We sell hobby electronics to the public through our own web shop, and want a foldable camera quadcopter with its own hand controller. Most returns in this line are for transit damage, broken rotor blades and customers who can't get a picture on their phone.

1. Volume: 100,000 sets a year, each an aircraft with its battery and a controller.
2. Folded with nothing taken off, the aircraft fits a pouch of 170 x 115 x 85 mm. It opens by hand and stays open in flight. Open, over the turning rotors, it stays within 350 x 350 mm.
3. Ready to fly it weighs at most 200 g; the controller at most 220 g.
4. It flies for 12 minutes a charge, at 3.7 V nominal and 30 W. Our carriers already accept that battery class.
5. The nose camera turns from level to straight down by remote control within 3 s, and survives being turned by hand.
6. The controller shows the live picture on a built-in screen of at least 95 mm diagonal, records on a microSD card, and measures at most 160 x 140 x 50 mm. No phone is needed.
7. Control and picture reach 100 m in the open, in the 2.4 GHz band.
8. Hands off, it holds its place. It senses obstacles on all four sides, shows lights ahead, and lands itself if the signal or battery fails.
9. It lands with 0.5 m/s of sideways drift, taken as 6 N on one foot, without breaking.
10. The customer changes the battery by hand and can't fit it upside down. It charges apart from the aircraft within 5 hours, by the USB micro-B cables we stock.
11. The customer replaces a blade with one small hand tool.
12. Use is dry, indoors or in calm air, 0 to 40 °C, by people of 14 and over.

The maker is a consumer-electronics firm with a tool room, plastics, metalworking, finishing and board assembly, and the trade's usual suppliers of motors, cells, optics and displays.

## Design

**Twelve minutes from something that fits a pouch**

The pouch and the flight time pull against each other. A rigid frame inside 115 mm has room for two 57 mm rotors side by side. Hover power at a given weight goes roughly as one over rotor diameter, so I compare that with arms that fold out and carry 126 mm discs. A single 1,800 mAh cell holds 3.7 x 1.8 = 6.7 Wh. At 30 W that is 13 minutes; with the 57 mm rotors it would be 30 x 126/57 = 66 W and 6 minutes. The arms fold.

My mass budget is 172 g. Four discs of 126 mm need about 6 W of ideal power to hold that up. At half that efficiency each rotor takes 3 W at some 620 rad/s, or 5 mN·m. A bought 1503 brushless outrunner of 2,750 rpm/V is good for 6 mN·m, and 11 at peak, with the rotor straight on its bell. There is no gearbox to wear.

The rotors stand 190 mm apart in front, 186 behind and 162 fore and aft. Over the discs that makes 316 x 288 mm, and about 36 mm stays free between front and rear discs.

**Arms that pass each other**

The hinges are 67 mm apart along the body, while the arms are 88 and 80 mm long, so folded arms on one level would collide. I set the front arms at 36 mm and the rear ones at 15.6 mm above the datum near the floor. The rear arms fold forward first, and the front arms fold back over them. The rear blades, laid back along their arms, reach 34.8 mm and the front arms' covers start at 35 mm. That is too tight, though raising the front arms would lengthen their legs.

Each arm is an ABS channel, 10 mm wide, closed from below by a cover that carries the leg or foot. The worst load is the 6 N on a front foot, about 39 mm below the hinge. At the thin root, 7 mm deep with 2.2 mm side walls, this bends the arm at about 6 MPa, where ABS yields near 40. Twist, and the eye's 1 mm wall round the disc, aren't in that sum.

The eye turns on an 8 mm hollow post moulded on the lower shell, and an acetal disc with two screws keeps it there. The three motor wires pass through the post, so no loop of wire hangs outside to snag in the pouch.

Something must hold the arm open against the motor's reaction, 11 mN·m at peak. I consider a moulded snap finger. At the same stiffness and 13 mm span it would be 0.88 mm thick and strained by 2.2%, too much for ABS that is flexed at every fold and stays loaded in storage. A stainless leaf of 3.8 x 0.2 mm has 10.7 N/mm. Pressed back 0.3 mm in its groove it gives 3 N, and 7.5 N at 0.7 mm as the eye turns past, at 0.5% strain. On 35° flanks, 6 mm from the axis, 3 N holds 13 mN·m before friction, and more as the nose climbs. Walls on the lower shell stop the arm at both ends.

**Blades that customers will break**

Each rotor has two separate PA6 blades, free on shoulder screws, so a blade that hits a chair can swing back. The screw seats on the bell and leaves 0.15 mm of end play. One cross-head screwdriver changes a blade. A dry locking patch holds the thread and keeps liquid adhesive off the plastic.

The two hands look alike, and a blade on the wrong rotor can flip the craft at take-off. So each blade carries a raised A or B, 4 mm high, and its arm has the same letter sunk in its back.

**A camera that can be pushed**

A 6 mm gearmotor and a 2:1 gear train turn the camera at 45°/s, so 90° takes 2 s. The camera's weight asks for about 1 mN·m and the drive gives 12, which leaves the rest for friction. The danger is a hand: 10 N at 12 mm from the axis is 120 mN·m, which puts 20 N on a module 0.5 tooth 2.2 mm wide, some 60 MPa. That leaves acetal no margin. So the wheel drives its hub through a squeezed O-ring that slips at about 20 mN·m, or 10 MPa on the tooth. A second O-ring drags in the cheek and keeps the camera from flopping. The level stop serves as the zero, and no encoder is needed.

**Battery, senses and boards**

A plug on a loose lead would be pulled by its wires, so the pack is a cartridge that slides in from the tail onto two gold-plated spring contacts. A floor tongue latches it, and about 6 N frees it. A key along its lid meets the belly's sill if the pack is upside down. The charger sits in the pack's grip, behind an opening for a USB micro-B socket: 1,800 mAh at 0.55 A is 3.3 hours, perhaps 4 with the taper.

The flight board lies above the battery tunnel with the inertial and pressure sensors. A downward camera measures drift. On the roof, four infrared emitters look ahead, astern and to both sides, with one receiver between them. Two 5 mm LEDs light the nose. Each socket on the flight board has its own number of ways, so its plugs can't be swapped.

**The controller**

A bought 4.3 inch LCD, with a picture 109 mm across corners, sets the width. Two sprung potentiometer sticks stand above it. The keys on the face are moulded in strips with their own springs and heat staked to the one large board. With the sticks and aerial hood the controller measures 144 x 126 x 44 mm.

**Making and servicing it**

At 100,000 sets the housings, arms, gears and blades are injection moulded: ABS for the shells, acetal for the hinge discs and most of the tilt drive, PA6 for the blades and for the idler that runs against acetal gears. Leaves and contacts are stamped, and blade screws cold headed. Motors, gearmotor, cells, cameras, screen and sticks are bought.

Assembly starts from the lower shell. Lamps go in, then the arms with their motors already wired, the camera unit, the video board and the flight board. Roof and belly close it, and the blades and pack come last. With the pack out, a driver reaches the cover's rear screws through the belly.

**What holds and what is still open**

- Volume: moulding, stamping and heading suit 100,000 sets a year; the output is to be tested.
- Folded size: met, 149 x 104 x 76 of 170 x 115 x 85 mm with the blades laid back and no guards on. Open size: met, 316 x 288 of 350 x 350 mm. Opening by hand: met, as the detent asks some 32 mN·m before friction, 0.4 N at the motor.
- Staying open: missed. On paper the detent holds 13 against 11 mN·m, a small margin that is still to be tested at full throttle. An arm that folds in the air drops the craft, so each open arm must lock behind a catch that the thumb frees. Its place beside the eye, clear of the folded arms, has to be worked out, and so has its strength: 6 N across a front foot, 100 mm from the hinge, puts 600 mN·m on it.
- Mass: 172 g for the aircraft and 165 g for the controller are budgets within the limits. My sum of the pieces comes nearer 365 g for the pair, with the excess in the controller: 365 - 172 = 193 g of 220, but all boards are drawn bare. To be weighed, both with their boards' parts and leads, and the aircraft also with its arm locks and guards.
- Flight time: to be tested. Twelve minutes at 30 W uses 90% of the cell. Full thrust, estimated at 1.65 times the weight, rests on an assumed winding resistance and wants a thrust stand.
- Camera: to be tested. At the drive's set speed 90° takes 2 s, but the drag of the second ring and the slip torque of the clutch are still to be measured.
- Screen: met, 109 mm where 95 are asked, and no phone is needed. Controller size: met, 144 x 126 x 44 of 160 x 140 x 50 mm. Card recording: provided for, to be tested.
- Range: to be tested. The link has a budget of 98 dB against 80 dB lost in 100 m.
- Holding place, sensing obstacles, landing itself: to be tested with the firmware. Lights: met, two LEDs face ahead.
- Foot load: the arm's root bends little, but its twist and its eye have to be worked out, and the leg's joint is to be tested. The 6 N also has a sideways share of 2.4 N at 88 mm, 215 mN·m, far above the detent. The arm will fold before the leg breaks, and the craft may tip over. That misses the landing asked for; once the arms lock, legs and hinges have to be worked out for 6 N from any side.
- Battery: removal met, with about 6 N on the latch; keying met, as the pack upside down is 17 mm high with its key and the mouth 16.2; charging, about 4 of the 5 hours on paper, is to be tested along with its heat.
- Blade change: met with one screwdriver. Matching moulded letters on blades and arms show which belong together, and the spares' labels must carry the same letters.
- Environment: dry use only, as nothing is sealed; the temperature range is to be tested. Box and manual must state the age limit of 14.
- Transit: not shown. Nothing holds the blades at rest, so packing that does has to be designed and drop tested.

The rotors have no guards and can cut fingers or eyes, which is a miss. The set must include clip-on guards that stay within 17 mm a side, keep the aircraft within 200 g and, though they cost flight time, still leave twelve minutes; the buyer must say whether they may come off for the pouch. Their clips, stiffness and weight have to be worked out. Twelve minutes from 6.7 Wh allow 33 W with the cell run flat, but the flight asked for is at 30 W. Hover power grows as the weight to the power of 1.5, so if 172 g take 30 W, nothing is left for guards and arm locks, and what they weigh must be saved elsewhere. Even at 33 W the four guards and the locks could weigh only about 12 g together.

I accept one more weak spot: the picture isn't stabilised. I can't accept that the rear blades pass only about 0.2 mm under the folded front arms. The hinges' end play of 0.15 mm on a 10 mm collar becomes 0.15 x 80/10 = 1.2 mm at the rear rotor, so I expect them to brush. The front arms must go up, or the rear motors down, by more than the play of both hinges.

The model below has no arm locks or guards yet. Release waits for both, for the wider blade gap, and for the sums on legs and hinges.

design.py (build123d, millimetres) builds the pieces and their assembly, and ends with product, the parts list, where each made piece names the folder of its shop programs. Its other words: bodies: what moves as one, the first standing still; joins: how the copies of a body hold; joints: a tree, each at 0 in the pose drawn; stops: copies that meet at the end of a range; couples: gears, screws, belts and cables; cables: drawn only; order: each copy with the way it comes from, and how far; show: about six seconds of the product at work; bends: pressed aside as the other moves; limbs: a latch, tab or flap that bends as part of its piece; yearly: how many are made in a year; spec: the ratings, loads, sizes and flows of such a product; drives: what moves each axis; tools: tool points with their payload; balances: it walks, flies, swims or balances. Part 1 of 4:

FILE: design.py
"""Folding camera quadcopter and its screen controller.

The aircraft is drawn with its nose toward -y, its left side toward +x and its soles on z = SOLE.
The controller is drawn face up: x across, y toward its top edge, z toward the user.
A corner of an outline is (x, y) or (x, y, radius); a "half" outline is mirrored about x = 0.
"""
import functools
import math
from typing import NamedTuple

from build123d import *


# ---------------------------------------------------------------- mouldings and screws
WALL, THIN = 1.1, 1.05
DRAFT, FINE, SHUT = 1, 0.6, 3  # degrees: on walls; on ribs and in bores; on the edges of notches, where steel shuts on steel
COVE, ROOT = 0.6, 0.3  # inside corners: between walls; at the roots of ribs and bosses
GATE_ROOM = 0.5  # left free over a gate that a piece moves past, for its vestige
PLAY, SEAM_GAP, GLUE, GRIP = 0.25, 0.1, 0.05, 0.04  # running room, seams, cement, light push fits


class Screw(NamedTuple):
    d: float
    pilot: float
    clear: float
    head: float  # the counterbore
    boss: float


SMALL = Screw(1.4, 1.1, 1.6, 3.0, 3.2)
LARGE = Screw(1.7, 1.35, 1.9, 3.6, 3.8)

# ---------------------------------------------------------------- top cover
SEAM = 34
FLANK, SHOULDER, TAIL = 21, 29.7, 51
ROOF_Z, BROW_Y, BROW_Z, BROW_UNDER = 56.2, -77.4, 46.4, 45.3
ROOF = [(BROW_Y, BROW_Z), (-74.4, 49.6), (-48, 55.1), (-40, ROOF_Z), (8, ROOF_Z), (42, 54.4), (47, 51), (TAIL, SEAM)]
RIDGE, WAIST = (12.2, ROOF_Z), (20.4, 46)  # the long chamfer between roof and flank (x, z)
BROW, BROW_TOP, VALLEY = (12.5, BROW_Y, BROW_Z), (12.2, -74.4, 49.2), (16.6, -47, 51.4)
SHOULDER_FRONT, SHOULDER_REAR, SHOULDER_ROOT = (29.3, -65.3, BROW_Z), (31.6, -26, 49.8), (19.8, -6.5, 50.2)
SHOULDER_PLAN = [(SHOULDER, -61.7), (32.2, -26), (FLANK - 0.6, -6.2)]  # on the seam
TAIL_CORNER = [(FLANK, TAIL - 2), (FLANK - 1.5, TAIL)]
TAIL_BEVEL = [(7, 47, 51.2), (13, 42, 54.5), (17.2, 47.6, 48.4)]
NOSE_SEAM, ARM_NOTCH = -60.5, 0.8  # the second is the room beside a front arm at the foot of its notch
NOSE_LIP = -75.8  # ahead of this the inlay is the brow
NOSE_INLAY = [(9.5, BROW_Y - 0.1), (9.5, -74.4), (4.8, -48.2)]
FLANK_INLAY = [(3, 1), (41, 2.8), (45.5, 9.6), (3, 12)]  # y, and the way down the chamfer
INLAY_SUNK, INLAY_T, INLAY_SEAM = 0.25, 1, 15
ROOF_PANEL, ROOF_PANEL_HIGH = [(0.5, -3), (9, 4), (9, 39), (7, 41)], 0.3
GILLS, GILL_W = [(14.2, -25), (14.2, -20.5), (14.2, -16)], 1.6
GILL_RUN = [(0, 0), (2.8, -1), (6, 1.6)]
COVER_SCREWS = [(24, -51), (9, 44)]
BUTTON_Y, BUTTON_D = 3.7, 6
BUTTON_GUIDE, BUTTON_FLANGE, BUTTON_STEM, BUTTON_SOCKET, BUTTON_TRAVEL = 51, 50.6, 4.6, 3, 0.25  # the flange floats under its guide

# ---------------------------------------------------------------- lower shell and belly
DECK = SEAM - WALL
BELLY_SEAM, BELLY_Z, HULL_WALL, JAW_T = 15.3, 11.6, 1.5, 1.6
CHIN_Y, HULL_FRONT = -73.2, -46.5
DECK_PLAN = [(11.7, CHIN_Y), SHOULDER_PLAN[0], (30.8, -45.8), (26, -41.4), (26, -36), (27.3, -31.5), (26, -27), (FLANK, -22), *TAIL_CORNER]
HULL_PLAN = [(17, HULL_FRONT), (FLANK, -42), *TAIL_CORNER]
FASCIA_TOP = [(12.3, -76.7), (29.3, -65)]
BLOCK_PLAN = [(18, 26), (29.5, 27), (34, 31.5), (34, 45), (30, 50.2), (18, TAIL - 0.3)]
BLOCK_TOP = [(FLANK, 27, 30), (FLANK, TAIL, 32.4), (34, 40, 28.6)]
BELLY_SCREWS = [(16, -39.5), (22.4, 46.8)]
GUIDE_RIBS, GUIDE_RAMP, GUIDE_FROM, MOUTH_FLARE, RAIL_X = (-11, 14), 20, 42.5, 0.6, 11
DECK_SLOTS = [(0, -53.4, 24, 4), (0, -40.5, 20, 8), (0, -18, 21.4, 6.5)]  # x, y, wide, long: for leads, over the video board's sockets, and one whose edge backs the contacts
REAR_WIRE_SLOT = (17.6, 3.4, 6.6)
FLOW_Y, BELLY_VENTS, DRIVER_HOLE = -34, [-14, -6, 2, 10, 18], 2.8

# ---------------------------------------------------------------- grille and headlights
GRILLE = [(10, 35.6), (11.6, 38.4), (10.4, 43.9)]  # half, x and z
GRILLE_RIM, GRILLE_SLOTS, GRILLE_SLOT = 0.7, (37.4, 39.7, 42), 1.1
LAMP_X, LAMP_Z, LAMP_Y, LAMP_YAW = 22.6, 39.4, -69.2, 18
BEZEL_X, BEZEL_W, BEZEL_H, BEZEL_DEEP = 20.9, 14.8, 9.8, 2.9
RING_D, RING_BORE, RING_T = 9.4, 5.9, 1.1
LAMP_D, LAMP_SEAT = 5, -62.6  # a standard 5 mm LED

# ---------------------------------------------------------------- arms and hinges
ARM_W, ARM_BEVEL, POD_D, POD_RECESS = 10, 1.6, 19.4, 2.4
EYE_D, EYE_H, EYE_POCKET, EYE_POCKET_DEEP = 13, 7, 11, 2.3
POST_D, POST_DRAFT, POST_SLOT, POST_WEB, POST_SCREW, THRUST_D = 8, 2, 1.8, 1.7, 2.4, 10
POST_THROAT, POST_FLARE = 1, 20  # from so far inboard of a front post's axis, its wire way flares by so many degrees a side
RETAINER_D, RETAINER_T, RETAINER_GAP, THRUST_GAP, EYE_PLAY = 10.5, 1.2, 0.03, 0.12, 0.15  # the two gaps are the eye's end play
LEAF_L, LEAF_SPAN, LEAF_W, LEAF_T, LEAF_EDGE = 15, 13, 3.8, 0.2, 0.3  # the detent's steel leaf, and its distance from the eye's end
LEAF_R, LEAF_BEND, LEAF_FLANK, LEAF_KEEPER = 1.2, 45, 0.25, 4.3
DETENT_DEEP, DETENT_PRESS, DETENT_FLANK = 0.4, 0.3, 35  # 3 N in the groove, 7.5 N and 0.5% of strain out of it
DETENT_LAND = (2.5, 0.25)  # wide and deep at its foot
ROOT_L, ROOT_WALL = 24, 2.2
ARM_MARK = (15, 4, 0.5, 0.15)  # a ring on the arm's back: from the rotor, across, wide, deep
LETTER_AT, LETTER_HIGH = 21, 0.2  # the blades' letter: on the arm's back, so far from the rotor; on the blades, so high
LETTERS = {  # outline and counters
    "A": ([(-1.6, -2), (-1.6, 1), (-0.7, 2), (0.7, 2), (1.6, 1), (1.6, -2)],
          [(-0.9, 0.1), (-0.9, 0.75), (-0.4, 1.3), (0.4, 1.3), (0.9, 0.75), (0.9, 0.1)], [(-0.9, -3), (-0.9, -0.6), (0.9, -0.6), (0.9, -3)]),
    "B": ([(-1.6, -2), (0.9, -2), (1.6, -1.3), (1.6, -0.6), (1.3, 0), (1.6, 0.6), (1.6, 1.3), (0.9, 2), (-1.6, 2)],
          [(-0.9, 0.35), (0.9, 0.35), (0.9, 1.3), (-0.9, 1.3)], [(-0.9, -1.3), (0.9, -1.3), (0.9, -0.35), (-0.9, -0.35)])}
STOP_T, STOP_RIBS, STOP_RIB_L = 1.3, (7.8, 11.6), 6.5


class Arm(NamedTuple):
    hinge: tuple
    rotor: tuple
    knee: tuple  # along and across the line from hinge to rotor
    rise: tuple  # where the thin root swells to the full beam
    under: float
    top: float
    pod_top: float
    sole: float  # the underside of its cover
    cover_from: float
    screws: tuple
    fold: float  # degrees on the left side
    eye_up: bool  # the retainer lies on top of the eye

    @property
    def length(self):
        return math.dist(self.hinge, self.rotor)

    @property
    def heading(self):
        return math.degrees(math.atan2(self.rotor[1] - self.hinge[1], self.rotor[0] - self.hinge[0]))

    @property
    def crank(self):
        return math.degrees(math.atan2(self.knee[1], self.knee[0]))

    @property
    def seat(self):
        return self.pod_top - POD_RECESS

    @property
    def shelf(self):
        return self.under + (EYE_H - EYE_POCKET_DEEP if self.eye_up else EYE_POCKET_DEEP)

    @property
    def detent(self):
        """The way from the hinge to the leaf's nose: opposite the middle of the fold."""
        return self.heading + self.crank + self.fold / 2 + 180

    def up_eye(self, depth):
        """The level so far into the eye from the end that bears on the collar."""
        return self.under + (depth if self.eye_up else EYE_H - depth)


FRONT = Arm((22, -31.5), (95, -81), (26.5, -3), (16, 28), 36, 46.5, 44.6, 35, 15, (32, 52, 72), 117, True)
REAR = Arm((27, 35.5), (93, 81), (14, 5.5), (17, 25), 15.6, 24, 21, 12.6, 23, (30, 47, 64), -120, False)
SOLE, LEG_R, LEG_TURN = -1.5, 1.2, -24  # the legs stand this far forward of the arms' line
LEG_TOP, LEG_TIP = (7.6, 14.4, 10), (9, 13.8, 6)  # from the rotor's axis: inner face, outer face; width
LEG_CAP = (43.6, 38)  # the sloping shoulder over the leg: heights at the pod and at the outer face
LEG_SCREW, LEG_HOLLOW, LEG_TIE = (5.6, -70), 4.8, 4  # from the rotor's axis: distance, angle; the hollow's width at the top; the rib to the beam's last screw
LEG_FORK, LEG_FORK_TOP = [(1.1, -7.5), (1.1, 2.6), (3.65, 7.4), (3.65, 12.6), (2.4, 12.6), (2.4, 7.8), (0.6, 4.9)], 39.3  # half: across, and out from the rotor's axis
FOOT_TOP, FOOT_TIP = (-2.6, 2.6, 6), (-1.8, 2.2, 4.4)

# ---------------------------------------------------------------- motors and blades
BELL_D, BELL_BORE, BELL_FROM, BELL_TOP, BELL_CAP = 18, 15.4, 2.8, 10.3, 2
BASE_D, BASE_T, TUBE_D, TUBE_TOP = 13, 2.2, 5.4, 7.8
STATOR_D, STATOR_Z, SLOTS, POLES = 15, (3.9, 6.9), 9, 12
SHAFT_D, BEARING_D, BEARING_W = 1.5, 4, 2  # 681X bearings
MOTOR_SCREW, MOTOR_PITCH, MOTOR_CIRCLE = 1.6, 0.35, 4.5
BLADE_PIVOT, BLADE_BOSS, BLADE_BOSS_H, BLADE_FLOAT = 5, 5.2, 4.35, 0.05
SHANK_D, SHANK_L, THREAD_L, HEAD_D, HEAD_H = 2.4, 4.5, 2, 4.7, 1.3
RUN_OUT = 0.4  # the bell's tapped holes are relieved this deep
CROSS_L, CROSS_W, CROSS_DEEP = 2.4, 0.6, 0.8
BLADE_EDGE, BLADE_BEVEL = 0.5, 0.1  # the lands at nose and trailing edge, and their lean
BLADE_FOIL = [(0, 0), (0.15, 0.34), (0.32, 0.65), (0.5, 0.89), (0.7, 1), (0.85, 0.88), (0.95, 0.54), (1, 0)]  # from the trailing edge: share of the chord, and of the swell
BLADE_ROWS = [  # out from the pivot, leading edge, trailing edge, height of the middle, pitch angle, thickness
    (1.7, 1.4, -1.4, 2.7, 14, 1.8), (5, 2.8, -3.6, 2.8, 20, 1.5), (10, 4.8, -7.2, 2.9, 21, 1.2), (17, 6.2, -8.8, 3, 19, 1.05), (25, 6.2, -8.6, 3.1, 19, 0.95),
    (34, 5.4, -7.8, 3.2, 19, 0.9), (43, 4.2, -6.9, 3.4, 18, 0.8), (51, 2.6, -6.1, 3.6, 17, 0.75), (56, 0.4, -5.4, 3.6, 16, 0.7), (58, -2, -4.6, 3.6, 16, 0.6)]
BLADE_CAMBER = 0.06  # of the chord
ROTOR_ANGLES = {"front left": 41, "front right": -41, "rear left": -38, "rear right": 34}

# ---------------------------------------------------------------- camera and tilt drive
TILT = (-67, 21.5)  # y, z
CAMERA_SPLIT, CAMERA_FACE, CAMERA_BACK_R, CAMERA_TAPER = -73, -78, 9.6, 18
CAMERA_PLAN = [(6.8, 4, 1.5), (9.8, 7.2, 2), (11.3, 18, 4), (11.3, 28.4, 1), (8.6, 31.3, 1)]  # half, x and z
LENS_Z, DUMMY_Z, WINDOW_T, WINDOW_BAR = 22.8, 11.4, 1, 17
CAMERA_SCREW, CAMERA_JOINT, CAMERA_WALL = (4, 14), -71, 1.15
MODULE_W, MODULE_T, BARREL_D, BARREL_L, CODEC = 8.5, 3.6, 6, 1, (13, 11, 1.8)
PLATE_IN, PLATE_OUT, CHEEK_OUT, CHEEK_BEVEL = 11.5, 12.9, 20.3, 1.8
CHEEK_PLAN = [(-76.4, 3, 10.2), (-48.2, 17.5, 8), (-48.2, DECK, 2.6), (-60, DECK, 6), (-76.4, 30, 10.2)]  # y, z
CHEEK_EYE = (16.2, 22, 3, 6)  # x, z, wide, high
MODULE, WHEEL_TEETH, PINION_TEETH, GEAR_W, BACKLASH, TRAIN_SLOPE = 0.5, 24, 12, 2.2, 0.12, 25
GEAR_X, HUB_D, SPIGOT_D, SPIGOT_FLAT, SPIGOT_END, HUB_BORE, IDLER_PIN = 13.2, 5, 4, 1.5, 8.6, 1.3, 2
TRUNNION_D, TRUNNION_SPIGOT, TRUNNION_SPRING, TRUNNION_BORE, LEAD_SLIT = 6.8, 5.9, 0.1, 3.8, 1.2  # its socket passes a 4-way JST SH plug, 5 x 2.8
FRICTION_RING, CLUTCH_BORE, DRAG_BORE, RING_ROOM = (3, 1), 4.6, 4.7, 1.4  # a standard O-ring, squeezed 20% and 15%
GEARMOTOR_D, GEARMOTOR_L, OUTPUT_D, OUTPUT_FLAT = 6, 21, 2, 0.5
TILT_RANGE, HUB_END, HUB_DIMPLE, CHEEK_LIP_TOP = 90, 17.4, 2, 23
BRACKET_SCREW, BRACKET_BOSS_Z = (7, -59.2), 29.8

# ---------------------------------------------------------------- obstacle turret
TURRET_Y, TURRET_Z, TURRET_TOP, TURRET_BEVEL = -33, 59.4, 70, 1.3
TURRET_PLAN = [(8.6, -13.2, 2), (12.6, -9.4, 2), (12.8, -5.2), (15.6, -3), (15.6, 3), (12.8, 5.2), (12.6, 9.4, 2), (8.6, 13.2, 2)]
TURRET_PANEL, TURRET_NECK = [(6.4, -10, 1.5), (5, 9, 1.5)], (17, 13)
TURRET_SCREW, TURRET_BOARD_Z, TURRET_BOARD_W, TURRET_BAFFLE = (5.4, 4.2), 61.6, 21, 6.2
TURRET_LEADS = (6.4, 3.6)  # passes a 4-way JST SH plug, 5 x 2.8
TURRET_CORES, RECEIVER_LEGS, LEG_END = [(-0.9, -1.9), (0.9, -1.9), (-0.9, 1.9), (0.9, 1.9)], [(-2, 0), (0, 0), (2, 0)], 0.6
EMITTER_Z, EMITTER_D, EMITTER_AT, EMITTER_WINDOW, RECEIVER_D, LEAD_PITCH, LEAD_D = 64.4, 3, 6.6, 3.8, 5, 2.54, 0.5

# ---------------------------------------------------------------- boards and battery
FLIGHT_PLAN = [(13, -24.5, 1), (17.2, -20, 1), (17.2, 40.5, 2)]
FLIGHT_Z, FLIGHT_T, FLIGHT_SCREWS = 36, 1, [(14.2, -1), (4.4, 37.5)]
VIDEO_Y, VIDEO_Z, VIDEO_SCREW, SMALL_BOARD_T = -34, 27.5, 10.6, 0.8
VIDEO_PLAN = [(13, -10, 1.5), (13, -2.5, 1), (16, 0.5, 1), (16, 11, 1.5)]
PHASE_X, PHASE_Y, PHASE_PITCH = 15.6, {True: -13, False: 33}, 3.8  # the motors' solder pads, front and rear
PLUGS = {"tilt": (-13, 6), "lamps": (-8, -3), "turret": (7.5, -3), "video": (12.7, 6), "antenna": (-14, 21)}  # on the flight board: JST SH of 2, 3, 4 and 5 ways, and U.FL
VIDEO_PLUGS = {"nose": (-4.5, -6.5), "flight": (5, -6.5), "down": (-12.2, 6.4), "antenna": (5, 5)}  # the last two lie under the board
PACK_TAB, PAD_PLUGS = 12.3, {"cell": (31, 60), "screen": (0, 26), "video": (-19, 95), "command": (10, 107)}  # all on the back of the controller's board
AERIAL, VIDEO_AERIAL, COMMAND_AERIAL_Y, HOOD_AERIAL_X = (6, 20, 0.4), (-25, 19.5), -12, 11.5
BAROMETER, PAD_W, PAD_T = (-7, 4), 6, 3
SWITCH_W, SWITCH_H, PLUNGER_D, PLUNGER_H = 4.5, 3, 2.5, 4  # a standard 4.5 x 4.5 x 7 tact switch
PACK_W, PACK_FRONT, PACK_Z, PACK_TOP, PACK_WALL = 35, -17, 15.4, 31.2, 1.1
PACK_NOSE, PACK_KEY, PACK_CAP, CAP_RIBS, CAP_RIB = (1.5, 30), (5, 1.2, 1.2), (38, 5.6), (1.4, 2.8, 4.2), 0.5  # lead-in; the key's x, width, height; the grip
CELL, CELL_Y, CELL_Z, CELL_PAD, CELL_GAP = (30, 55, 11), 19.5, 17.8, (18, 9, 1.5), 1.1  # 1.3 is free over the cell for its swelling
LATCH_W, LATCH_T, LATCH_ROOT, LATCH_TIP, LATCH_BARB, LATCH_SLIT, LATCH_LIFT = 16, 1.3, 37, 56, 1, 1, 5.8  # about 6 N free it
PACK_BOARD, PACK_BOARD_Z, JOINT_ROOM = (32, 13.4), 23.3, 1.55
CHARGER, CHARGER_Y, CHARGER_Z, CHARGER_RIB = (32, 11), 51.4, 24.5, 5.5  # its board stands in the pack's grip
CHARGE_PORT, CHARGE_LAMP, CHARGE_LEAD = (8.4, 3.4), (7.6, 1.3), (14.8, 28.6)  # the opening for a USB micro-B socket; the lamp's x and hole; the leads' x and z
SENSE_LEAD = (-13, 27.2)  # x and z of the thermistor's lead on both boards
CONTACT_X, CONTACT_Y, CONTACT_Z, CONTACT_W, CONTACT_T, CONTACT_R = 6, -21, 20.2, 7, 0.35, 1.2
CONTACT_TANG, CONTACT_LEAN, CONTACT_HOOK, CONTACT_TAIL, CONTACT_SILL = 38.2, 32, 70, 2.2, 17.3
CONTACT_SLIT, CONTACT_FREE = (0.8, 28), 8  # two fingers up to this level; bent 8 degrees further, 1.5 mm and 4.5 N

# ---------------------------------------------------------------- controller
PAD_WALL, PAD_SEAM, PAD_BEVEL, PAD_PANEL, PAD_BACK = 1.5, -13, -6.5, -3, -24
PAD_PLAN = [(72, 0, 22), (72, 113.5, 4), (46, 122.6, 6), (30, 122.2, 2), (24.4, 117.4, 2)]
PAD_BEVEL_PLAN = [(71.4, 0.1, 21.5), (71.4, 113.2, 4), (46, 122.3, 6), (30.2, 121.9, 2), (24.5, 117.2, 2)]
PAD_PANEL_PLAN = [(66.6, 0.6, 19), (66.6, 113.6, 4), (46, 121.7, 6), (30.4, 121.4, 2), (24.6, 117, 2)]
PAD_EASE = 0.1  # the share of the bevel that a blend takes inside the shell
PLATEAU_FOOT = [(56, 71.2), (66.5, 66), (66.5, 112), (46, 121.2), (30.5, 121), (24.7, 116.9)]
PLATEAU_TOP = [(53, 74.8), (55, 75), (55, 116.4), (46, 120.8), (30.6, 120.6), (24.8, 116.8)]
SCREEN_Y, SCREEN, SCREEN_LAP, PANE_T = 37.2, (107.6, 65.4), 1.4, 1
LCD, LCD_T = (105.5, 67.2), 2.9  # the standard 4.3 inch module
LCD_Z = PAD_PANEL - PANE_T - 1.2  # its frame's seat
LCD_RIBS, LCD_PLAY, LCD_PAD, LCD_PAD_AT, TAIL_SLOT = (38, 20), 0.15, (18, 30, 7), (34, SCREEN_Y), (0, 16, 24, 2)
STICK, STICK_PIVOT, STICK_RING, STICK_HOLE, DOME_R, DOME_SKIRT, STICK_RANGE = (43, 94), -7, (32, 27.5, 1.8), 22.4, 12.2, 2.6, 25
RING_GROOVE = (29.6, 0.6)  # round the slope of each ring: across, wide
STEM_D, STEM_TOP, TIP_D, TIP_L, TIP_FLUTES = 6, 19, 9.4, 7.5, 12  # heights over the pivot
TIP_SPIGOT, TIP_SPIGOT_L = 4.2, 4
STICK_UNIT, STICK_UNIT_TOP, STICK_BALL, STICK_SHAFT, STICK_SHAFT_TOP = 13, 3.8, 2.2, 3, 14
STICK_LUG, STICK_LUG_D, STICK_POT, STICK_PIN_PITCH, STICK_PIN_D, LEG_PLAY = (5.6, 4.5), 1.1, 7.5, 2.5, 0.7, 0.2
ROUND_KEYS = [(-16.6, 88.7, 10.6), (0, 88.7, 12.6), (16.6, 88.7, 10.6)]
ROUND_KEY_TOP, KEY_TOP = 0.2, -2
SCREEN_KEY_AT, SCREEN_KEYS, SCREEN_KEY = (60.8, 43), (-13.5, 0, 13.5), (7.4, 6.4)
SIDE_KEY_AT, SIDE_KEYS, SIDE_KEY = (65.6, 90.8), (-5, 5), (6.4, 7.2)
SHOULDER_KEY = [(36, 121.4), (46.5, 121.6), (66.5, 114), (68, 117.4, 1), (48.5, 125.2, 3), (37, 125, 1)]
SHOULDER_KEY_Z = (-16, -7)
SHOULDER_ARM, SHOULDER_SWITCH = [(28.6, 110.6), (32.5, 113), (39, 117), (39, 122)], (55.5, 110)  # over its two pegs to the key
KEY_ARM_Z, KEY_ARM_W, KEY_ARM_T, KEY_BAR_W, KEY_PEG, KEY_STEM = -9.6, 1.7, 1.1, 3.8, 1.6, 2
KEY_SPRING, ROUND_BAR, SCREEN_BAR, SIDE_BAR, SIDE_LOOP = (1.4, THIN), 16, 14, 7.5, 5.8  # the springs' section; from each key to its bar
KEY_SWITCH_H, KEY_GAP, KEY_TRAVEL, SHOULDER_TRAVEL = 1.5, 0.2, 0.45, 0.5
PEG_D, PEG_HEAD, PEG_HEAD_H = 1.45, 2.8, 0.65  # heat staked under the board
BUZZER, SOUND_HOLE, SOUND_PITCH = (-34, 40), 1.3, 2.6
LAMP_ROW = (102.5, 3, 5, 1.3)  # y, pitch, count, diameter
ANTENNA, ANTENNA_TAB, ANTENNA_SEAM = (47, 9, 18), (25, 2.8), 6.4  # wide, high, deep; the tab on the face: wide, high; the step round its cap
PAD_BOARD_Z, PAD_BOARD_T = -14, 1.2  # its upper face
PAD_BOARD_PLAN = [(69.2, 2.2, 20), (69.2, 108, 2), (46, 116.5, 2), (30, 116.5, 1), (26, 113, 1)]
PAD_SCREWS, PAD_SCREW_SEAT = [(60.5, 15), (61, 75), (20, 106)], -17
PAD_CELL, PAD_CELL_Y = (40, 30, 5), 50
USB_PLUG, CARD_X, CARD_SLOT = (11.4, 7), -26, (13, 4)  # openings for a USB micro-B plug and a microSD card

# ---------------------------------------------------------------- where the two stand
HOVER = 28
PAD_AT, PAD_TURN = (-194, 97), 32


# ================================================================ features
def whole(half):
    """An outline from its right half."""
    return [*half, *((-c[0], *c[1:]) for c in reversed(half))]


def oblong(x, y, w, l, r=0):
    return [(x + i * w / 2, y + j * l / 2, r) for i, j in ((1, -1), (1, 1), (-1, 1), (-1, -1))]


def polar(r, angle, about=(0, 0)):
    return about[0] + r * math.cos(math.radians(angle)), about[1] + r * math.sin(math.radians(angle))


def tan(angle):
    return math.tan(math.radians(angle))


def sides(points):
    """Each point on the left, and its twin on the right."""
    return [(s * p[0], *p[1:]) for p in points for s in (1, -1)]


def pair(*solids):
    return [*solids, *(s.mirror(Plane.YZ) for s in solids)]


def band(line, width):
    """The outline of a strip that follows a line of points."""
    points = [Vector(*p) for p in line]
    ways = [(b - a).normalized() for a, b in zip(points, points[1:])]
    mitres = [Vector(-a.Y - b.Y, a.X + b.X) / (1 + a.dot(b)) for a, b in zip([ways[0], *ways], [*ways, ways[-1]])]
    edge = lambda s: [tuple(p + m * (s * width / 2))[:2] for p, m in zip(points, mitres)]
    return edge(-1) + edge(1)[::-1]


def sketch(corners, level=0, inset=0, plane=Plane.XY):
    """A face from corners, moved in by inset, at that level over the plane."""
    points = [Vector(c[0], c[1]) for c in corners]
    if sum(a.cross(b).Z for a, b in zip(points, points[1:] + points[:1])) < 0:
        points, corners = points[::-1], corners[::-1]
    runs = []
    for k, p in enumerate(points):
        a, b = (p - points[k - 1]).normalized(), (points[(k + 1) % len(points)] - p).normalized()
        mitre = Vector(-a.Y - b.Y, a.X + b.X) / (1 + a.dot(b))
        p, turn = p + mitre * inset, math.copysign(1, a.cross(b).Z)
        if len(corners[k]) > 2 and corners[k][2]:
            r = max(corners[k][2] - turn * inset, 0.2)
            centre = p + mitre * (turn * r)
            runs.append([centre - Vector(-a.Y, a.X) * (turn * r), centre - mitre.normalized() * (turn * r), centre - Vector(-b.Y, b.X) * (turn * r)])
        else:
            runs.append([p])
    edges = []
    for run, after in zip(runs, runs[1:] + runs[:1]):
        if len(run) > 1:
            edges.append(Edge.make_three_point_arc(*run))
        if (run[-1] - after[0]).length > 1e-6:
            edges.append(Edge.make_line(run[-1], after[0]))
    return plane.offset(level) * Face(Wire(edges))


def stack(*faces):
    """A solid that runs straight from each face to the next."""
    return Solid.make_loft([f.outer_wire() for f in faces], ruled=True)


def prism(corners, start, end, draft=FINE, inset=0, plane=Plane.XY):
    """A drafted extrusion from one level to another; it narrows toward the end."""
    if not draft:
        return Solid.extrude(sketch(corners, start, inset, plane), plane.z_dir * (end - start))
    return stack(sketch(corners, start, inset, plane), sketch(corners, end, inset + abs(end - start) * tan(draft), plane))


def post(at, d, start, end, draft=FINE, plane=Plane.XY):
    """A round boss or bore, d across at its start; it narrows toward the end."""
    foot = Plane(plane.from_local_coords((at[0], at[1], start)), plane.x_dir, plane.z_dir * math.copysign(1, end - start))
    high = abs(end - start)
    return Solid.make_cone(d / 2, d / 2 - high * tan(draft), high, foot) if draft else Solid.make_cylinder(d / 2, high, foot)


def rounded(solid, r):
    """A block with the solid's flat sides, its upright edges filleted."""
    block = trimmed(Solid.from_bounding_box(solid.bounding_box()), [Plane(f.center(), z_dir=f.normal_at()) for f in solid.faces()])
    return block.fillet(r, [e for e in block.edges() if abs(e.tangent_at().Z) > 0.9])


def pilot(at, screw, mouth, floor, plane=Plane.XY):
    """The cored hole in which a screw forms its thread."""
    return post(at, screw.pilot, mouth, floor, 0, plane)


def letter(name, at, start, end, draft=FINE):
    """A letter with its head toward +x; it narrows toward the end."""
    plane, (outline, *counters) = Plane((*at, 0), (0, -1, 0), (0, 0, 1)), LETTERS[name]
    return prism(outline, start, end, draft, plane=plane).cut(*(prism(c, start, end, -draft, plane=plane) for c in counters))


def cut(solids):
    add(solids, mode=Mode.SUBTRACT)


def cove(part, floor, r):
    """Rounds the inside corners where walls, ribs and bosses rise from a floor, a plane that looks out of the part."""
    high = lambda shape: floor.to_local_coords(shape.center()).Z
    rim = [e for f in part.faces().filter_by(floor) if abs(high(f)) < 1e-4 for e in f.edges()]
    fillet([e for f in part.faces() if high(f) > 1e-4 for e in f.edges() if e in rim and f.normal_at(e @ 0.5).dot(floor.z_dir) < 0.9], r)


def rooted(solid, floor, r=ROOT):
    """A rib or boss that stands on a floor, with a fillet round its root."""
    with BuildPart() as rib:
        add([solid, prism(oblong(0, 0, 400, 400), -1, 0, 0, plane=floor)])
        cove(rib.part, floor, r)
        split(bisect_by=floor)
    return rib.part


def coved(room, z):
    """A room with its corners at this height rounded."""
    return room.fillet(COVE, [e for e in room.edges() if all(abs(v.Z - z) < 1e-4 for v in e.vertices())])


def vaulted(room, flat, steep):
    """A room with its corners rounded where a ceiling, flatter than one angle, meets a wall, steeper than another."""
    slope = lambda face: face.normal_at().get_angle(Vector(0, 0, 1))
    walls = [e for f in room.faces() if slope(f) > steep for e in f.edges()]
    return room.fillet(COVE, [e for f in room.faces() if slope(f) < flat for e in f.edges() if e in walls])


def over(z):
    return Plane.XY.offset(z)


def beneath(z):
    return Plane((0, 0, z), z_dir=(0, 0, -1))


def facet(a, b, c, inside):
    """The plane through three points, looking away from a point inside."""
    a, b, c = Vector(*a), Vector(*b), Vector(*c)
    normal = (b - a).cross(c - a).normalized()
    return Plane(a, z_dir=normal if normal.dot(a - Vector(*inside)) > 0 else -normal)


def flipped(plane):
    return Plane((-plane.origin.X, plane.origin.Y, plane.origin.Z), z_dir=(-plane.z_dir.X, plane.z_dir.Y, plane.z_dir.Z))


def trimmed(solid, planes, inset=0):
    """What lies behind all the planes, by inset at least."""
    for plane in planes:
        solid = solid.split(plane.offset(-inset), Keep.BOTTOM)
        solid = Compound(solid) if isinstance(solid, list) else solid
    return solid


def layer(solid, plane, outer, inner):
    """What lies between two depths behind a plane."""
    return solid.split(plane.offset(-outer), Keep.BOTTOM).split(plane.offset(-inner), Keep.TOP)


EYE_WAIST = EYE_D / 2 - EYE_H / 2 * tan(DRAFT)
LEAF_NOSE = 2 * (LEAF_R + LEAF_T / 2) * (1 - math.cos(math.radians(LEAF_BEND))) + LEAF_FLANK * math.sin(math.radians(LEAF_BEND))
LEAF_BACK = EYE_WAIST - DETENT_DEEP - DETENT_PRESS + LEAF_NOSE + LEAF_T  # from the hinge's axis
ALONG_Y = Plane((0, 0, 0), (1, 0, 0), (0, -1, 0))  # outlines in x and z; levels are -y
UPWARD = Plane((0, 0, 0), (1, 0, 0), (0, 1, 0))  # outlines in x and -z; levels are y
ALONG_X = Plane.YZ  # outlines in y and z; levels are x


# ================================================================ top cover
CORE = (0, -35, 42)
ROOF_FACETS = [facet((0, *a), (1, *a), (0, *b), CORE) for a, b in zip(ROOF, ROOF[1:])]
CHAMFER = Plane((RIDGE[0], 0, RIDGE[1]), (0, 1, 0), (RIDGE[1] - WAIST[1], 0, WAIST[0] - RIDGE[0]))  # its y runs up the slope


def wall_facet(a, b, lean=2):
    """A nearly upright facet over the line from a to b on the seam."""
    out = Vector(b[1] - a[1], a[0] - b[0]).normalized()
    return Plane((*a[:2], SEAM), z_dir=out + Vector(0, 0, tan(lean)))


@functools.cache
def canopy(inset=0):
    """The faceted outside of the top cover, or what lies a depth inside it: a spine and two shoulders. A wall's depth gives its room, with rounded corners."""
    brow = [wall_facet((0, BROW_Y - 0.2), (1, BROW_Y - 0.2), DRAFT), wall_facet(BROW, SHOULDER_FRONT, 0.1)]
    spine = [CHAMFER, facet((FLANK, 0, SEAM), (FLANK, 1, SEAM), (WAIST[0], 0, WAIST[1]), CORE),
             facet(BROW_TOP, VALLEY, (RIDGE[0] - 0.2, ROOF[3][0], ROOF_Z), CORE), wall_facet(*TAIL_CORNER, 9), facet(*TAIL_BEVEL, CORE)]
    shoulders = [wall_facet(*SHOULDER_PLAN[:2]), wall_facet(*SHOULDER_PLAN[1:]),
                 facet(BROW, BROW_TOP, SHOULDER_FRONT, CORE), facet(BROW_TOP, SHOULDER_FRONT, VALLEY, CORE),
                 facet(VALLEY, SHOULDER_FRONT, SHOULDER_REAR, CORE), facet(VALLEY, SHOULDER_REAR, SHOULDER_ROOT, CORE)]
    spine += [shoulders[2]]
    block = prism(oblong(0, -10, 80, 160), SEAM - bool(inset), 70, 0)
    parts = [trimmed(block, [*ROOF_FACETS, brow[0], *(q for p in (brow[1], *own) for q in (p, flipped(p)))], inset) for own in (spine, shoulders)]
    if inset == WALL:
        parts = [vaulted(parts[0], 5, 50), vaulted(parts[1], 25, 80)]
    return parts[0].fuse(parts[1]).clean()


def nose_patch(grow, outer, inner):
    """A patch of the bonnet between two depths."""
    column = prism(whole(NOSE_INLAY), BROW_UNDER, 60, 0, -grow)
    return trimmed(column, ROOF_FACETS[:2], outer).cut(trimmed(prism(oblong(0, -60, 40, 50), 40, 60, 0), ROOF_FACETS[:2], inner))


def flank_patch(grow, outer, inner):
    """A patch of the left chamfer between two depths, with upright edges."""
    plan = [tuple(CHAMFER.from_local_coords((y, -down)))[:2] for y, down in FLANK_INLAY]
    return layer(prism(plan, 38, 62, 0, -grow), CHAMFER, outer, inner)


def sweep(arm, reach, room=0):
    """The plan of all that the left arm's root passes over as it folds."""
    first, last = sorted((arm.heading + arm.crank, arm.heading + arm.crank + arm.fold))
    a, b = polar(ARM_W / 2 + room, first - 90, arm.hinge), polar(ARM_W / 2 + room, last + 90, arm.hinge)
    return [a, polar(reach, first, a), polar(reach * 1.3, (first + last) / 2, arm.hinge), polar(reach, last, b), b]


def at_leaf(arm, corners):
    """Corners given as out from the left hinge toward its leaf, and along the leaf."""
    return [polar(v, arm.detent + 90, polar(u, arm.detent, arm.hinge)) for u, v, *_ in corners]


def leaf_keepers(arm, root):
    """Two ribs that keep the leaf down in its seats."""
    return [prism(at_leaf(arm, oblong(LEAF_BACK + 0.15, s * LEAF_KEEPER, 1.8, THIN)), arm.up_eye(LEAF_EDGE + LEAF_W + 0.2), root, -FINE) for s in (1, -1)]


def turret_screws():
    return [(s * TURRET_SCREW[0], s * TURRET_SCREW[1]) for s in (1, -1)]


def cover_notches():
    """The opening under the brow for the fascia, and the notches in which the front arms swing."""
    eave = FRONT.under + EYE_H + 0.5
    headroom = prism([(-60, SEAM - 1), (5, SEAM - 1), (5, FRONT.top - 0.3), (-5, FRONT.top - 0.3), (-19, eave), (-60, eave)], FLANK + 0.3, 70, 0, plane=ALONG_X)
    return [prism(oblong(0, NOSE_SEAM - 15, 80, 30), SEAM - 1, BROW_UNDER, SHUT), *pair(prism(sweep(FRONT, 30, ARM_NOTCH), SEAM - 1, FRONT.top, SHUT) & headroom)]


def inlay_seats():
    lip = prism(oblong(0, NOSE_LIP - 2, 2 * NOSE_INLAY[0][0], 4), BROW_UNDER, 50, 0)
    return [nose_patch(0, -1, INLAY_SUNK + INLAY_T), lip, *pair(flank_patch(0, -1, INLAY_SUNK + INLAY_T))]


def gills():
    return pair(*(prism(band([(x + u, y + v) for u, v in GILL_RUN], GILL_W), 46, 58, -DRAFT, 0.1) for x, y in GILLS))


def make_top_cover():
    seat = INLAY_SUNK + INLAY_T
    with BuildPart() as cover:
        add(canopy())
        add(trimmed(prism(whole(ROOF_PANEL), 53.9, 58, 0), ROOF_FACETS[3:5], -ROOF_PANEL_HIGH))
        cut(canopy(WALL))
        # seats for the three inlays
        add([s & canopy(WALL / 2) for s in (nose_patch(THIN, 0, seat + THIN), *pair(flank_patch(THIN, 0, seat + THIN)))])
        cut(inlay_seats())
        cut(cover_notches())
        # screw bosses, tied to the walls, and the button's guide
        posts = [post(p, LARGE.boss - 0.2, SEAM, ROOF_Z, -FINE) for p in sides(COVER_SCREWS)]
        (fx, fy), (rx, ry) = COVER_SCREWS
        ties = pair(prism(band([(fx, fy), (SHOULDER + 1, fy)], THIN), SEAM + 2, ROOF_Z, -FINE), prism(band([(rx, ry), (rx, TAIL)], THIN), SEAM + 2, ROOF_Z, -FINE))
        add([s & canopy(WALL / 2) for s in posts + ties + pair(*leaf_keepers(FRONT, ROOF_Z))])
        add(post((0, BUTTON_Y), BUTTON_D + 2.4, BUTTON_GUIDE, ROOF_Z - WALL / 2, -FINE))
        cut([pilot(p, LARGE, SEAM, SEAM + 5) for p in sides(COVER_SCREWS)])
        cut([post((0, BUTTON_Y), BUTTON_D + PLAY, BUTTON_GUIDE, 58, -FINE), post((0, BUTTON_Y), BUTTON_D + 1.3, BUTTON_GUIDE, BUTTON_GUIDE + 1.2, 30)])
        # gills, and the turret's holes
        cut(gills())
        cut([post((x, TURRET_Y + y), LARGE.clear, 54, 58, 0) for x, y in turret_screws()] + [prism(oblong(0, TURRET_Y, *TURRET_LEADS, 0.8), 54, 58, 0)])
    return cover.part


def make_nose_inlay():
    with BuildPart() as inlay:
        add(nose_patch(-SEAM_GAP, INLAY_SUNK, INLAY_SUNK + INLAY_T))
    return inlay.part


def make_left_flank_inlay():
    with BuildPart() as inlay:
        add(flank_patch(-SEAM_GAP, INLAY_SUNK, INLAY_SUNK + INLAY_T))
        add(prism([(y, -down - 0.9) for y, down in FLANK_INLAY], 0, -2, 0, 0.05, CHAMFER), mode=Mode.INTERSECT)  # blunts the feather edges
        # a raised plate at its front end, with a slot
        add(prism([(4.4, -3.2), (14, -3.8), (14, -10), (4.4, -10.6)], -INLAY_SUNK, 0.1, 30, plane=CHAMFER))
        cut(prism(oblong(9.4, -5.6, 7.4, 1.2), 0.1, -0.2, 30, plane=CHAMFER))
        # the seam behind the plate
        cut(prism(oblong(INLAY_SEAM, -7, 0.9, 16), -INLAY_SUNK + 0.1, -INLAY_SUNK - 0.15, 30, plane=CHAMFER))
    return inlay.part


def make_right_flank_inlay():
    return mirror(make_left_flank_inlay(), Plane.YZ)


def make_power_button():
    """Its stem is pushed onto the switch's plunger, and the cover's guide finds its chamfered head."""
    top, plunger = ROOF_Z + ROOF_PANEL_HIGH + 0.2, FLIGHT_Z + FLIGHT_T + SWITCH_H + PLUNGER_H
    foot = plunger - BUTTON_SOCKET
    with BuildPart() as button:
        add(post((0, 0), BUTTON_D, BUTTON_FLANGE, top))
        chamfer(button.edges().sort_by(Axis.Z)[-1], 0.4)
        add([post((0, 0), BUTTON_D + 2, BUTTON_FLANGE, BUTTON_FLANGE - THIN, 0), post((0, 0), BUTTON_STEM, BUTTON_FLANGE - THIN, foot)])
        cut([post((0, 0), PLUNGER_D - GRIP / 2, foot, plunger, 0), post((0, 0), PLUNGER_D + 0.5, foot, foot + 0.6, 30), post((0, 0), PLUNGER_D - 0.5, plunger, top - WALL)])
    return button.part


# ================================================================ lower shell
BAY = PACK_W / 2 + PLAY
FASCIA_FACETS = [facet((0, CHIN_Y, DECK), (1, CHIN_Y, DECK), (*FASCIA_TOP[0], BROW_UNDER), CORE),
                 facet((*DECK_PLAN[1], DECK), (*FASCIA_TOP[1], BROW_UNDER), (*FASCIA_TOP[0], BROW_UNDER), CORE)]
BLOCK_ROOF = facet(*BLOCK_TOP, (25, 40, 0))
BLOCK_FACETS = [BLOCK_ROOF, Plane((BLOCK_PLAN[2][0], 0, 26.8), z_dir=(1, 0, 0.9))]


def fascia(inset=0):
    """The nose below the brow: it leans forward."""
    block = prism(whole([(SHOULDER - 2, -90), SHOULDER_PLAN[1]]), DECK if not inset else SEAM, BROW_UNDER + inset, DRAFT if not inset else -FINE, inset * 1.3)
    return trimmed(block, [*FASCIA_FACETS, flipped(FASCIA_FACETS[1])], inset)


def oval(grow, start, end, draft=1.5):
    """An oval prism along y, on the left headlight's bezel; it widens toward the front."""
    shape = lambda y, g: Face(Wire([Edge.make_ellipse(BEZEL_W / 2 + g, BEZEL_H / 2 + g, ALONG_Y.offset(-y).shift_origin((BEZEL_X, y, LAMP_Z)))]))
    return stack(*(shape(y, grow + (LAMP_Y - y) * tan(draft)) for y in (start, end)))


def hinge_post(arm):
    """A post with two screw holes; the wires' way between them opens inboard. In front it flares, so that they pass side by side under the eye."""
    way, root, thrust = (1, SEAM, arm.under - THRUST_GAP) if arm.eye_up else (-1, DECK, arm.under + EYE_H + THRUST_GAP)
    end = arm.shelf + way * RETAINER_GAP
    throat = (POST_SLOT / 2, POST_THROAT)
    mouth = [throat, polar(THRUST_D / 2, 90 - POST_FLARE, throat)] if arm.eye_up else [(POST_SLOT / 2, THRUST_D)]
    with BuildPart() as pivot:
        add([post(arm.hinge, THRUST_D, thrust, root, -POST_DRAFT), post(arm.hinge, POST_D, thrust, end, POST_DRAFT)])
        chamfer(pivot.edges().filter_by(GeomType.CIRCLE).sort_by(Axis.Z)[-1 if arm.eye_up else 0], 0.3)
        cut(Pos(arm.hinge) * Rot(0, 0, 90) * prism(whole([(POST_SLOT / 2, POST_WEB - POST_D / 2, 0.7), *mouth]), end, root, DRAFT))
        cut([pilot((arm.hinge[0], arm.hinge[1] + s * POST_SCREW), SMALL, end, end - way * 4) for s in (1, -1)])
    return pivot.part

def leaf_seats(arm, root):
    """Two corners that carry the leaf's ends and back them, with ramps that lead it in and lips that keep it upright."""
    inner, outer, end, far = LEAF_BACK - (3 if arm.eye_up else 1.8), LEAF_BACK + 1.4, LEAF_L / 2 + 0.1, LEAF_L / 2 + (1.4 if arm.eye_up else 2.4)
    ledge, edge, tip = (arm.up_eye(LEAF_EDGE + d) for d in (0, LEAF_W, LEAF_W + 1.2))
    seats, lip = [], LEAF_BACK - LEAF_T - 0.5
    for s in (1, -1):
        plan = lambda corners: at_leaf(arm, [(u, s * v) for u, v in corners])
        corner = lambda ramp: plan([(LEAF_BACK + ramp, LEAF_SPAN / 2), (outer, LEAF_SPAN / 2), (outer, far), (inner, far), (inner, end + ramp / 2), (LEAF_BACK + ramp, end + ramp / 2)])
        seats += [prism(plan([(inner, LEAF_SPAN / 2), (outer, LEAF_SPAN / 2), (outer, far), (inner, far)]), ledge, root, -FINE),
                  prism(plan([(inner, LEAF_SPAN / 2), (lip, LEAF_SPAN / 2), (lip, far), (inner, far)]), ledge, arm.up_eye(LEAF_EDGE + 1.5), 0),
                  stack(sketch(corner(0), ledge), sketch(corner(0), edge, 0.04), sketch(corner(0.6), tip, 0.06))]
    return seats


def hinge_fence():
    """The wall round the front left eye; its two ends stop the arm open and folded."""
    top, first = FRONT.under + EYE_H - 0.5, FRONT.heading + FRONT.crank
    with BuildPart() as fence:
        add(post(FRONT.hinge, EYE_D + 3, SEAM, top))
        for angle, side, reach in ((first, -90, 12.4), (first + FRONT.fold, 90, 14)):
            foot = polar(ARM_W / 2 + 0.55, angle + side, FRONT.hinge)
            add(prism(band([foot, polar(reach, angle, foot)], STOP_T), SEAM, top))
        # ribs back the open stop
        feet = [polar(u, first, polar(ARM_W / 2 + 0.55, first - 90, FRONT.hinge)) for u in STOP_RIBS]
        add([prism(band([foot, polar(STOP_RIB_L, first - 90, foot)], STOP_T), SEAM, top) for foot in feet])
        cut([post(FRONT.hinge, EYE_D + 0.7, SEAM, top, -FINE), prism(sweep(FRONT, 30), SEAM, top, -FINE)])
        # the wall opens inboard for the leaf, and the wires pass under it
        cut(prism(at_leaf(FRONT, oblong(LEAF_BACK + 2, 0, 9.2, LEAF_L + 0.6)), SEAM, top, -FINE))
        add(leaf_seats(FRONT, SEAM))
    return fence.part


def make_lower_shell():
    rear_slot = REAR.under + EYE_H + 0.3
    over_block = prism(oblong(FLANK + 9, REAR.hinge[1], 19.4, 40), BELLY_SEAM, SEAM, 0).split(BLOCK_ROOF.offset(-WALL / 2), Keep.TOP)
    with BuildPart() as shell:
        # the battery tunnel with the rear hinge blocks, open below
        hull = prism(whole(HULL_PLAN), DECK, BELLY_SEAM)
        add([hull, rooted(hull, beneath(DECK), COVE) & prism(whole(DECK_PLAN[:-len(TAIL_CORNER)]), DECK, DECK - COVE, 0)])
        add(pair(trimmed(prism(BLOCK_PLAN, DECK, BELLY_SEAM), BLOCK_FACETS)))
        room = [(x, y, (HULL_WALL + 2 * COVE) * (y < 0)) for x, y in HULL_PLAN]
        cut(coved(prism(whole(room), DECK, BELLY_SEAM, -FINE, HULL_WALL), DECK))
        cut(pair(trimmed(prism([(15, BLOCK_PLAN[0][1]), *BLOCK_PLAN[1:-1], (15, BLOCK_PLAN[-1][1])], DECK, BELLY_SEAM, -FINE, HULL_WALL), BLOCK_FACETS, WALL + 0.2)))
        # the battery's flared mouth, with a notch for its key
        cut(prism(whole([(BAY, TAIL - 4), (BAY, TAIL - 1), (BAY + 2 * MOUTH_FLARE, TAIL + 1)]), PACK_TOP + 0.3, BELLY_SEAM, -FINE))
        cut(prism(oblong(PACK_KEY[0], TAIL, PACK_KEY[1] + 1.4, 8), DECK, PACK_TOP, 0))
        cut(pair(prism(sweep(REAR, 22), rear_slot, BELLY_SEAM, -0.5, 0.05) - prism(oblong(0, 30, 2 * FLANK + 0.2, 60), 10, 30, 0)))
        # the deck and the fascia with its three openings
        add(prism(whole(DECK_PLAN), DECK, SEAM, 0))
        add(trimmed(fascia() - coved(fascia(WALL), SEAM), [Plane((0, NOSE_SEAM - 0.15, SEAM), z_dir=(0, 1, tan(SHUT)))]))
        cut([prism(whole(GRILLE), 70, 80, -FINE, plane=ALONG_Y), *pair(oval(0, -60, -80))])
        # hinge posts, stops and the leaves' seats
        add(pair(hinge_post(FRONT), hinge_fence(), trimmed(hinge_post(REAR), [BLOCK_ROOF], WALL / 2), *(s - over_block for s in leaf_seats(REAR, DECK))))
        # the camera's level stop
        add(prism(oblong(0, CAMERA_SPLIT + 0.65, 10, WALL), DECK, CAMERA_PLAN[-1][1] + 0.03, 0))
        # lips that locate the cover; guides for the battery: a wall behind the mouth, ramps further in, rails above
        add(pair(prism(band([(FLANK - 1.8, -2), (FLANK - 1.8, 28)], THIN), SEAM, SEAM + 1.4, 0)))
        ramp = (FLANK - 1 - BAY) / tan(GUIDE_RAMP)
        add(pair(*(prism([(BAY, y - 0.6), (FLANK - 1, y - 0.6), (FLANK - 1, y + 0.6 + ramp), (BAY, y + 0.6)], DECK, BELLY_SEAM + 2) for y in GUIDE_RIBS)))
        add(pair(prism([(BAY, GUIDE_FROM), (FLANK - 0.8, GUIDE_FROM + 1.2), (FLANK - 0.8, GUIDE_FROM + 2.6), (BAY + 1.4, GUIDE_FROM + 2.6), (BAY + 1.4, TAIL - 1), (BAY, TAIL - 1)], DECK, BELLY_SEAM + 2)))
        add(pair(rooted(prism(band([(RAIL_X + 2.5, PACK_FRONT + 4), (RAIL_X + 2.5, TAIL - 1)], THIN), DECK, PACK_TOP + 0.3, 0), beneath(DECK))))
        # bosses for the boards and the belly
        add([post(p, SMALL.boss + 0.2, SEAM, FLIGHT_Z, 0) for p in sides(FLIGHT_SCREWS)])
        (x, y), w = BELLY_SCREWS[1], LARGE.boss - 0.2
        pillar = lambda plan, foot, draft: rounded(prism(plan, foot, DECK, -draft), 1.3)
        add(pair(pillar(oblong(VIDEO_SCREW, VIDEO_Y, SMALL.boss, SMALL.boss), VIDEO_Z + SMALL_BOARD_T, FINE), pillar(oblong(*BELLY_SCREWS[0], w, w), BELLY_SEAM, FINE),
                 trimmed(pillar(band([(x, y - w / 2), (x, TAIL - 0.9)], w), BELLY_SEAM, DRAFT), [BLOCK_ROOF], WALL / 2)))
        cut([pilot(p, SMALL, FLIGHT_Z, DECK) for p in sides(FLIGHT_SCREWS)] + [pilot(p, SMALL, VIDEO_Z, DECK) for p in sides([(VIDEO_SCREW, VIDEO_Y)])])
        cut([pilot(p, LARGE, BELLY_SEAM, BELLY_SEAM + 5) for p in sides(BELLY_SCREWS)])
        # holes and wire ways in the deck
        cut([post(p, LARGE.clear, DECK, SEAM, 0) for p in sides(COVER_SCREWS)] + [post(p, SMALL.clear, DECK, SEAM, 0) for p in sides([BRACKET_SCREW])])
        x, w, l = REAR_WIRE_SLOT
        cut([prism(oblong(*s, 1), DECK - COVE, SEAM, 0) for s in (*DECK_SLOTS, (x, REAR.hinge[1], w, l), (-x, REAR.hinge[1], w, l))])
        # a notch in the front wire way clears the gate on the camera bracket
        cut(prism(band([(0, DECK_SLOTS[0][1]), (0, BRACKET_GATE + 2 * GATE_ROOM)], 4 * GATE_ROOM), DECK, SEAM, 0))
    return shell.part


def make_belly_panel():
    floor, head = BELLY_Z + WALL, BELLY_SEAM - WALL
    with BuildPart() as belly:
        add(prism(whole(HULL_PLAN), BELLY_SEAM, BELLY_Z, 20, 0.2))
        cut(prism(whole(HULL_PLAN), BELLY_SEAM, floor, 20, 0.2 + WALL + 0.1))
        cove(belly.part, over(floor), COVE)
        # jaws under the rear hinges
        add(pair(prism([(FLANK - 1, BLOCK_PLAN[0][1] + 0.2), *BLOCK_PLAN[1:-1], (FLANK - 1, BLOCK_PLAN[-1][1] - 0.1)], BELLY_SEAM, BELLY_SEAM - JAW_T, 10, 0.2)))
        # rails for the battery, and the sill that its latch drops behind
        rail = rooted(prism(band([(RAIL_X, PACK_FRONT), (RAIL_X, TAIL - 1.4)], 1), floor, PACK_Z - 0.1), over(floor))
        add(pair(rail & prism(whole(HULL_PLAN), BELLY_SEAM, BELLY_Z, 20, WALL)))
        add(prism(oblong(0, TAIL - 1.1, 2 * RAIL_X, 1.4), floor + 1, PACK_Z - 0.1, 0))
        add(pair(*(s - prism(oblong(FLANK + 3.4, REAR.hinge[1], 10, 30), BELLY_Z, BELLY_SEAM - 0.8, 0) for s in leaf_keepers(REAR, floor))))
        # sunk screw seats, the downward camera's window and vents
        add([rooted(post(p, LARGE.head + 2, floor, BELLY_SEAM, 0), over(floor)) for p in sides(BELLY_SCREWS[:1])])
        cut([post(p, LARGE.head, BELLY_Z, head, 0) for p in sides(BELLY_SCREWS[:1])] + [post(p, LARGE.clear, BELLY_Z, BELLY_SEAM, 0) for p in sides(BELLY_SCREWS)])
        add(rooted(prism(oblong(0, FLOW_Y, MODULE_W + 2.2, MODULE_W + 2.2, 1), floor, floor + 1.6, 0), over(floor)))
        cut([prism(oblong(0, FLOW_Y, MODULE_W + 0.2, MODULE_W + 0.2), floor, floor + 2, 0), post((0, FLOW_Y), BARREL_D + 0.2, BELLY_Z, floor, 0)])
        cut([prism(oblong(0, y, 16, 2, 1), BELLY_Z, floor, 0) for y in BELLY_VENTS])
        # a driver reaches the top cover's rear screws once the battery is out
        cut([post(p, DRIVER_HOLE, BELLY_Z, floor, 0) for p in sides(COVER_SCREWS[1:])])
    return belly.part


def make_grille():
    face = FASCIA_FACETS[0]
    with BuildPart() as grille:
        add(layer(prism(whole(GRILLE), 70, 80, 0, -GRILLE_RIM, ALONG_Y), face, -THIN, 0))
        add(layer(prism(whole(GRILLE), 70, 80, 0, GLUE, ALONG_Y), face, 0, 1))
        for z, w in zip(GRILLE_SLOTS, (19.4, 20, 19)):
            cut(prism(oblong(0, z, w, GRILLE_SLOT, 0.5), 70, 80, 0, plane=ALONG_Y))
    return grille.part


LAMP_FACE = Plane((LAMP_X, LAMP_Y, LAMP_Z), z_dir=(*polar(1, LAMP_YAW - 90), 0))


def ring_room():
    """What the bezel leaves free for the ring; it opens through the upper rim."""
    r = RING_D / 2 + 0.15
    return prism([(LAMP_X - r, LAMP_Z - r, r - 0.1), (LAMP_X + r, LAMP_Z - r, r - 0.1), (LAMP_X + r, LAMP_Z + 8), (LAMP_X - r, LAMP_Z + 8)], 66, 85, -SHUT, 0.1, ALONG_Y).split(LAMP_FACE, Keep.TOP)


def make_left_lamp_bezel():
    face, at = FASCIA_FACETS[1], (LAMP_X, LAMP_Z)
    with BuildPart() as bezel:
        add(layer(oval(-GLUE, -59, -80), face, -0.3, BEZEL_DEEP))
        cut(layer(oval(-WALL, -59, -80), face, -1, BEZEL_DEEP - WALL))
        # the lamp's barrel
        add(trimmed(post(at, RING_D - 0.6, -LAMP_SEAT, 75, 1.5, ALONG_Y), [LAMP_FACE]).split(face.offset(WALL / 2 - BEZEL_DEEP), Keep.TOP))
        add(post(at, LAMP_D + 2.3, -LAMP_SEAT, -LAMP_Y - 2, -1.5, ALONG_Y))
        cut([post(at, LAMP_D + 2 * GLUE, 58, 80, 0, ALONG_Y), ring_room()])
    return bezel.part


def make_right_lamp_bezel():
    return mirror(make_left_lamp_bezel(), Plane.YZ)


def make_lamp_ring():
    with BuildPart() as ring:
        with BuildSketch(Plane.XZ):
            Polygon((RING_BORE / 2, 0), (RING_D / 2, 0), (RING_D / 2, RING_T - 0.3), (RING_D / 2 - 0.3, RING_T), (RING_BORE / 2 + 0.3, RING_T), (RING_BORE / 2, RING_T - 0.3), align=None)
        revolve(axis=Axis.Z)
    return ring.part


def led(d, high):
    with BuildPart() as lamp:
        Cylinder(d / 2, high, align=(Align.CENTER, Align.CENTER, Align.MIN))
        fillet(lamp.edges().sort_by(Axis.Z)[-1], d / 2 - 0.15)
        add(post((0, 0), d + 0.8, 0, 1, 0))
    return lamp.part


def make_headlight():
    with BuildPart() as lamp:
        add(led(LAMP_D, 8.6))
        add(prism(oblong(0, 0, 3, LEAD_D), 0, -4, 0))
    return lamp.part


# ================================================================ arms: drawn on the hinge's axis, x toward the rotor
def beam_line(arm, start=0):
    """The arm's cranked centre line."""
    across = lambda u: arm.knee[1] * (u / arm.knee[0] if u < arm.knee[0] else (arm.length - u) / (arm.length - arm.knee[0]))
    return [(u, across(u)) for u in (start, arm.knee[0], arm.length) if u >= start]


def beam(arm, inset=0):
    """The beam with its bevelled back and thin root, or its room inside."""
    plan, top, eye = band(beam_line(arm), ARM_W - 2 * inset), arm.top - inset, arm.under + EYE_H - inset
    eave = arm.top - ARM_BEVEL - inset / 2
    lean = (eave - arm.under) * tan(DRAFT)
    solid = stack(sketch(plan, arm.under), sketch(plan, eave, lean), sketch(plan, top, lean + top - eave))
    return solid - prism([(-9, eye), (arm.rise[0], eye), (arm.rise[1], top + 0.01), (arm.rise[1], top + 2), (-9, top + 2)], -20, 20, 0, plane=ALONG_Y)


def leg_plan(arm, leg):
    turn = LEG_TURN * arm.eye_up
    return [polar(v, turn + 90, polar(u, turn, (arm.length, 0))) for u, v, _ in oblong((leg[0] + leg[1]) / 2, 0, leg[1] - leg[0], leg[2])]


def arm_screws(arm):
    """Three along the beam, and one at the root of a front leg."""
    return [beam_line(arm, u)[0] for u in arm.screws] + [polar(*LEG_SCREW, (arm.length, 0))] * arm.eye_up


def motor_screws(x=0):
    return [polar(MOTOR_CIRCLE, a, (x, 0)) for a in (0, 120, 240)]
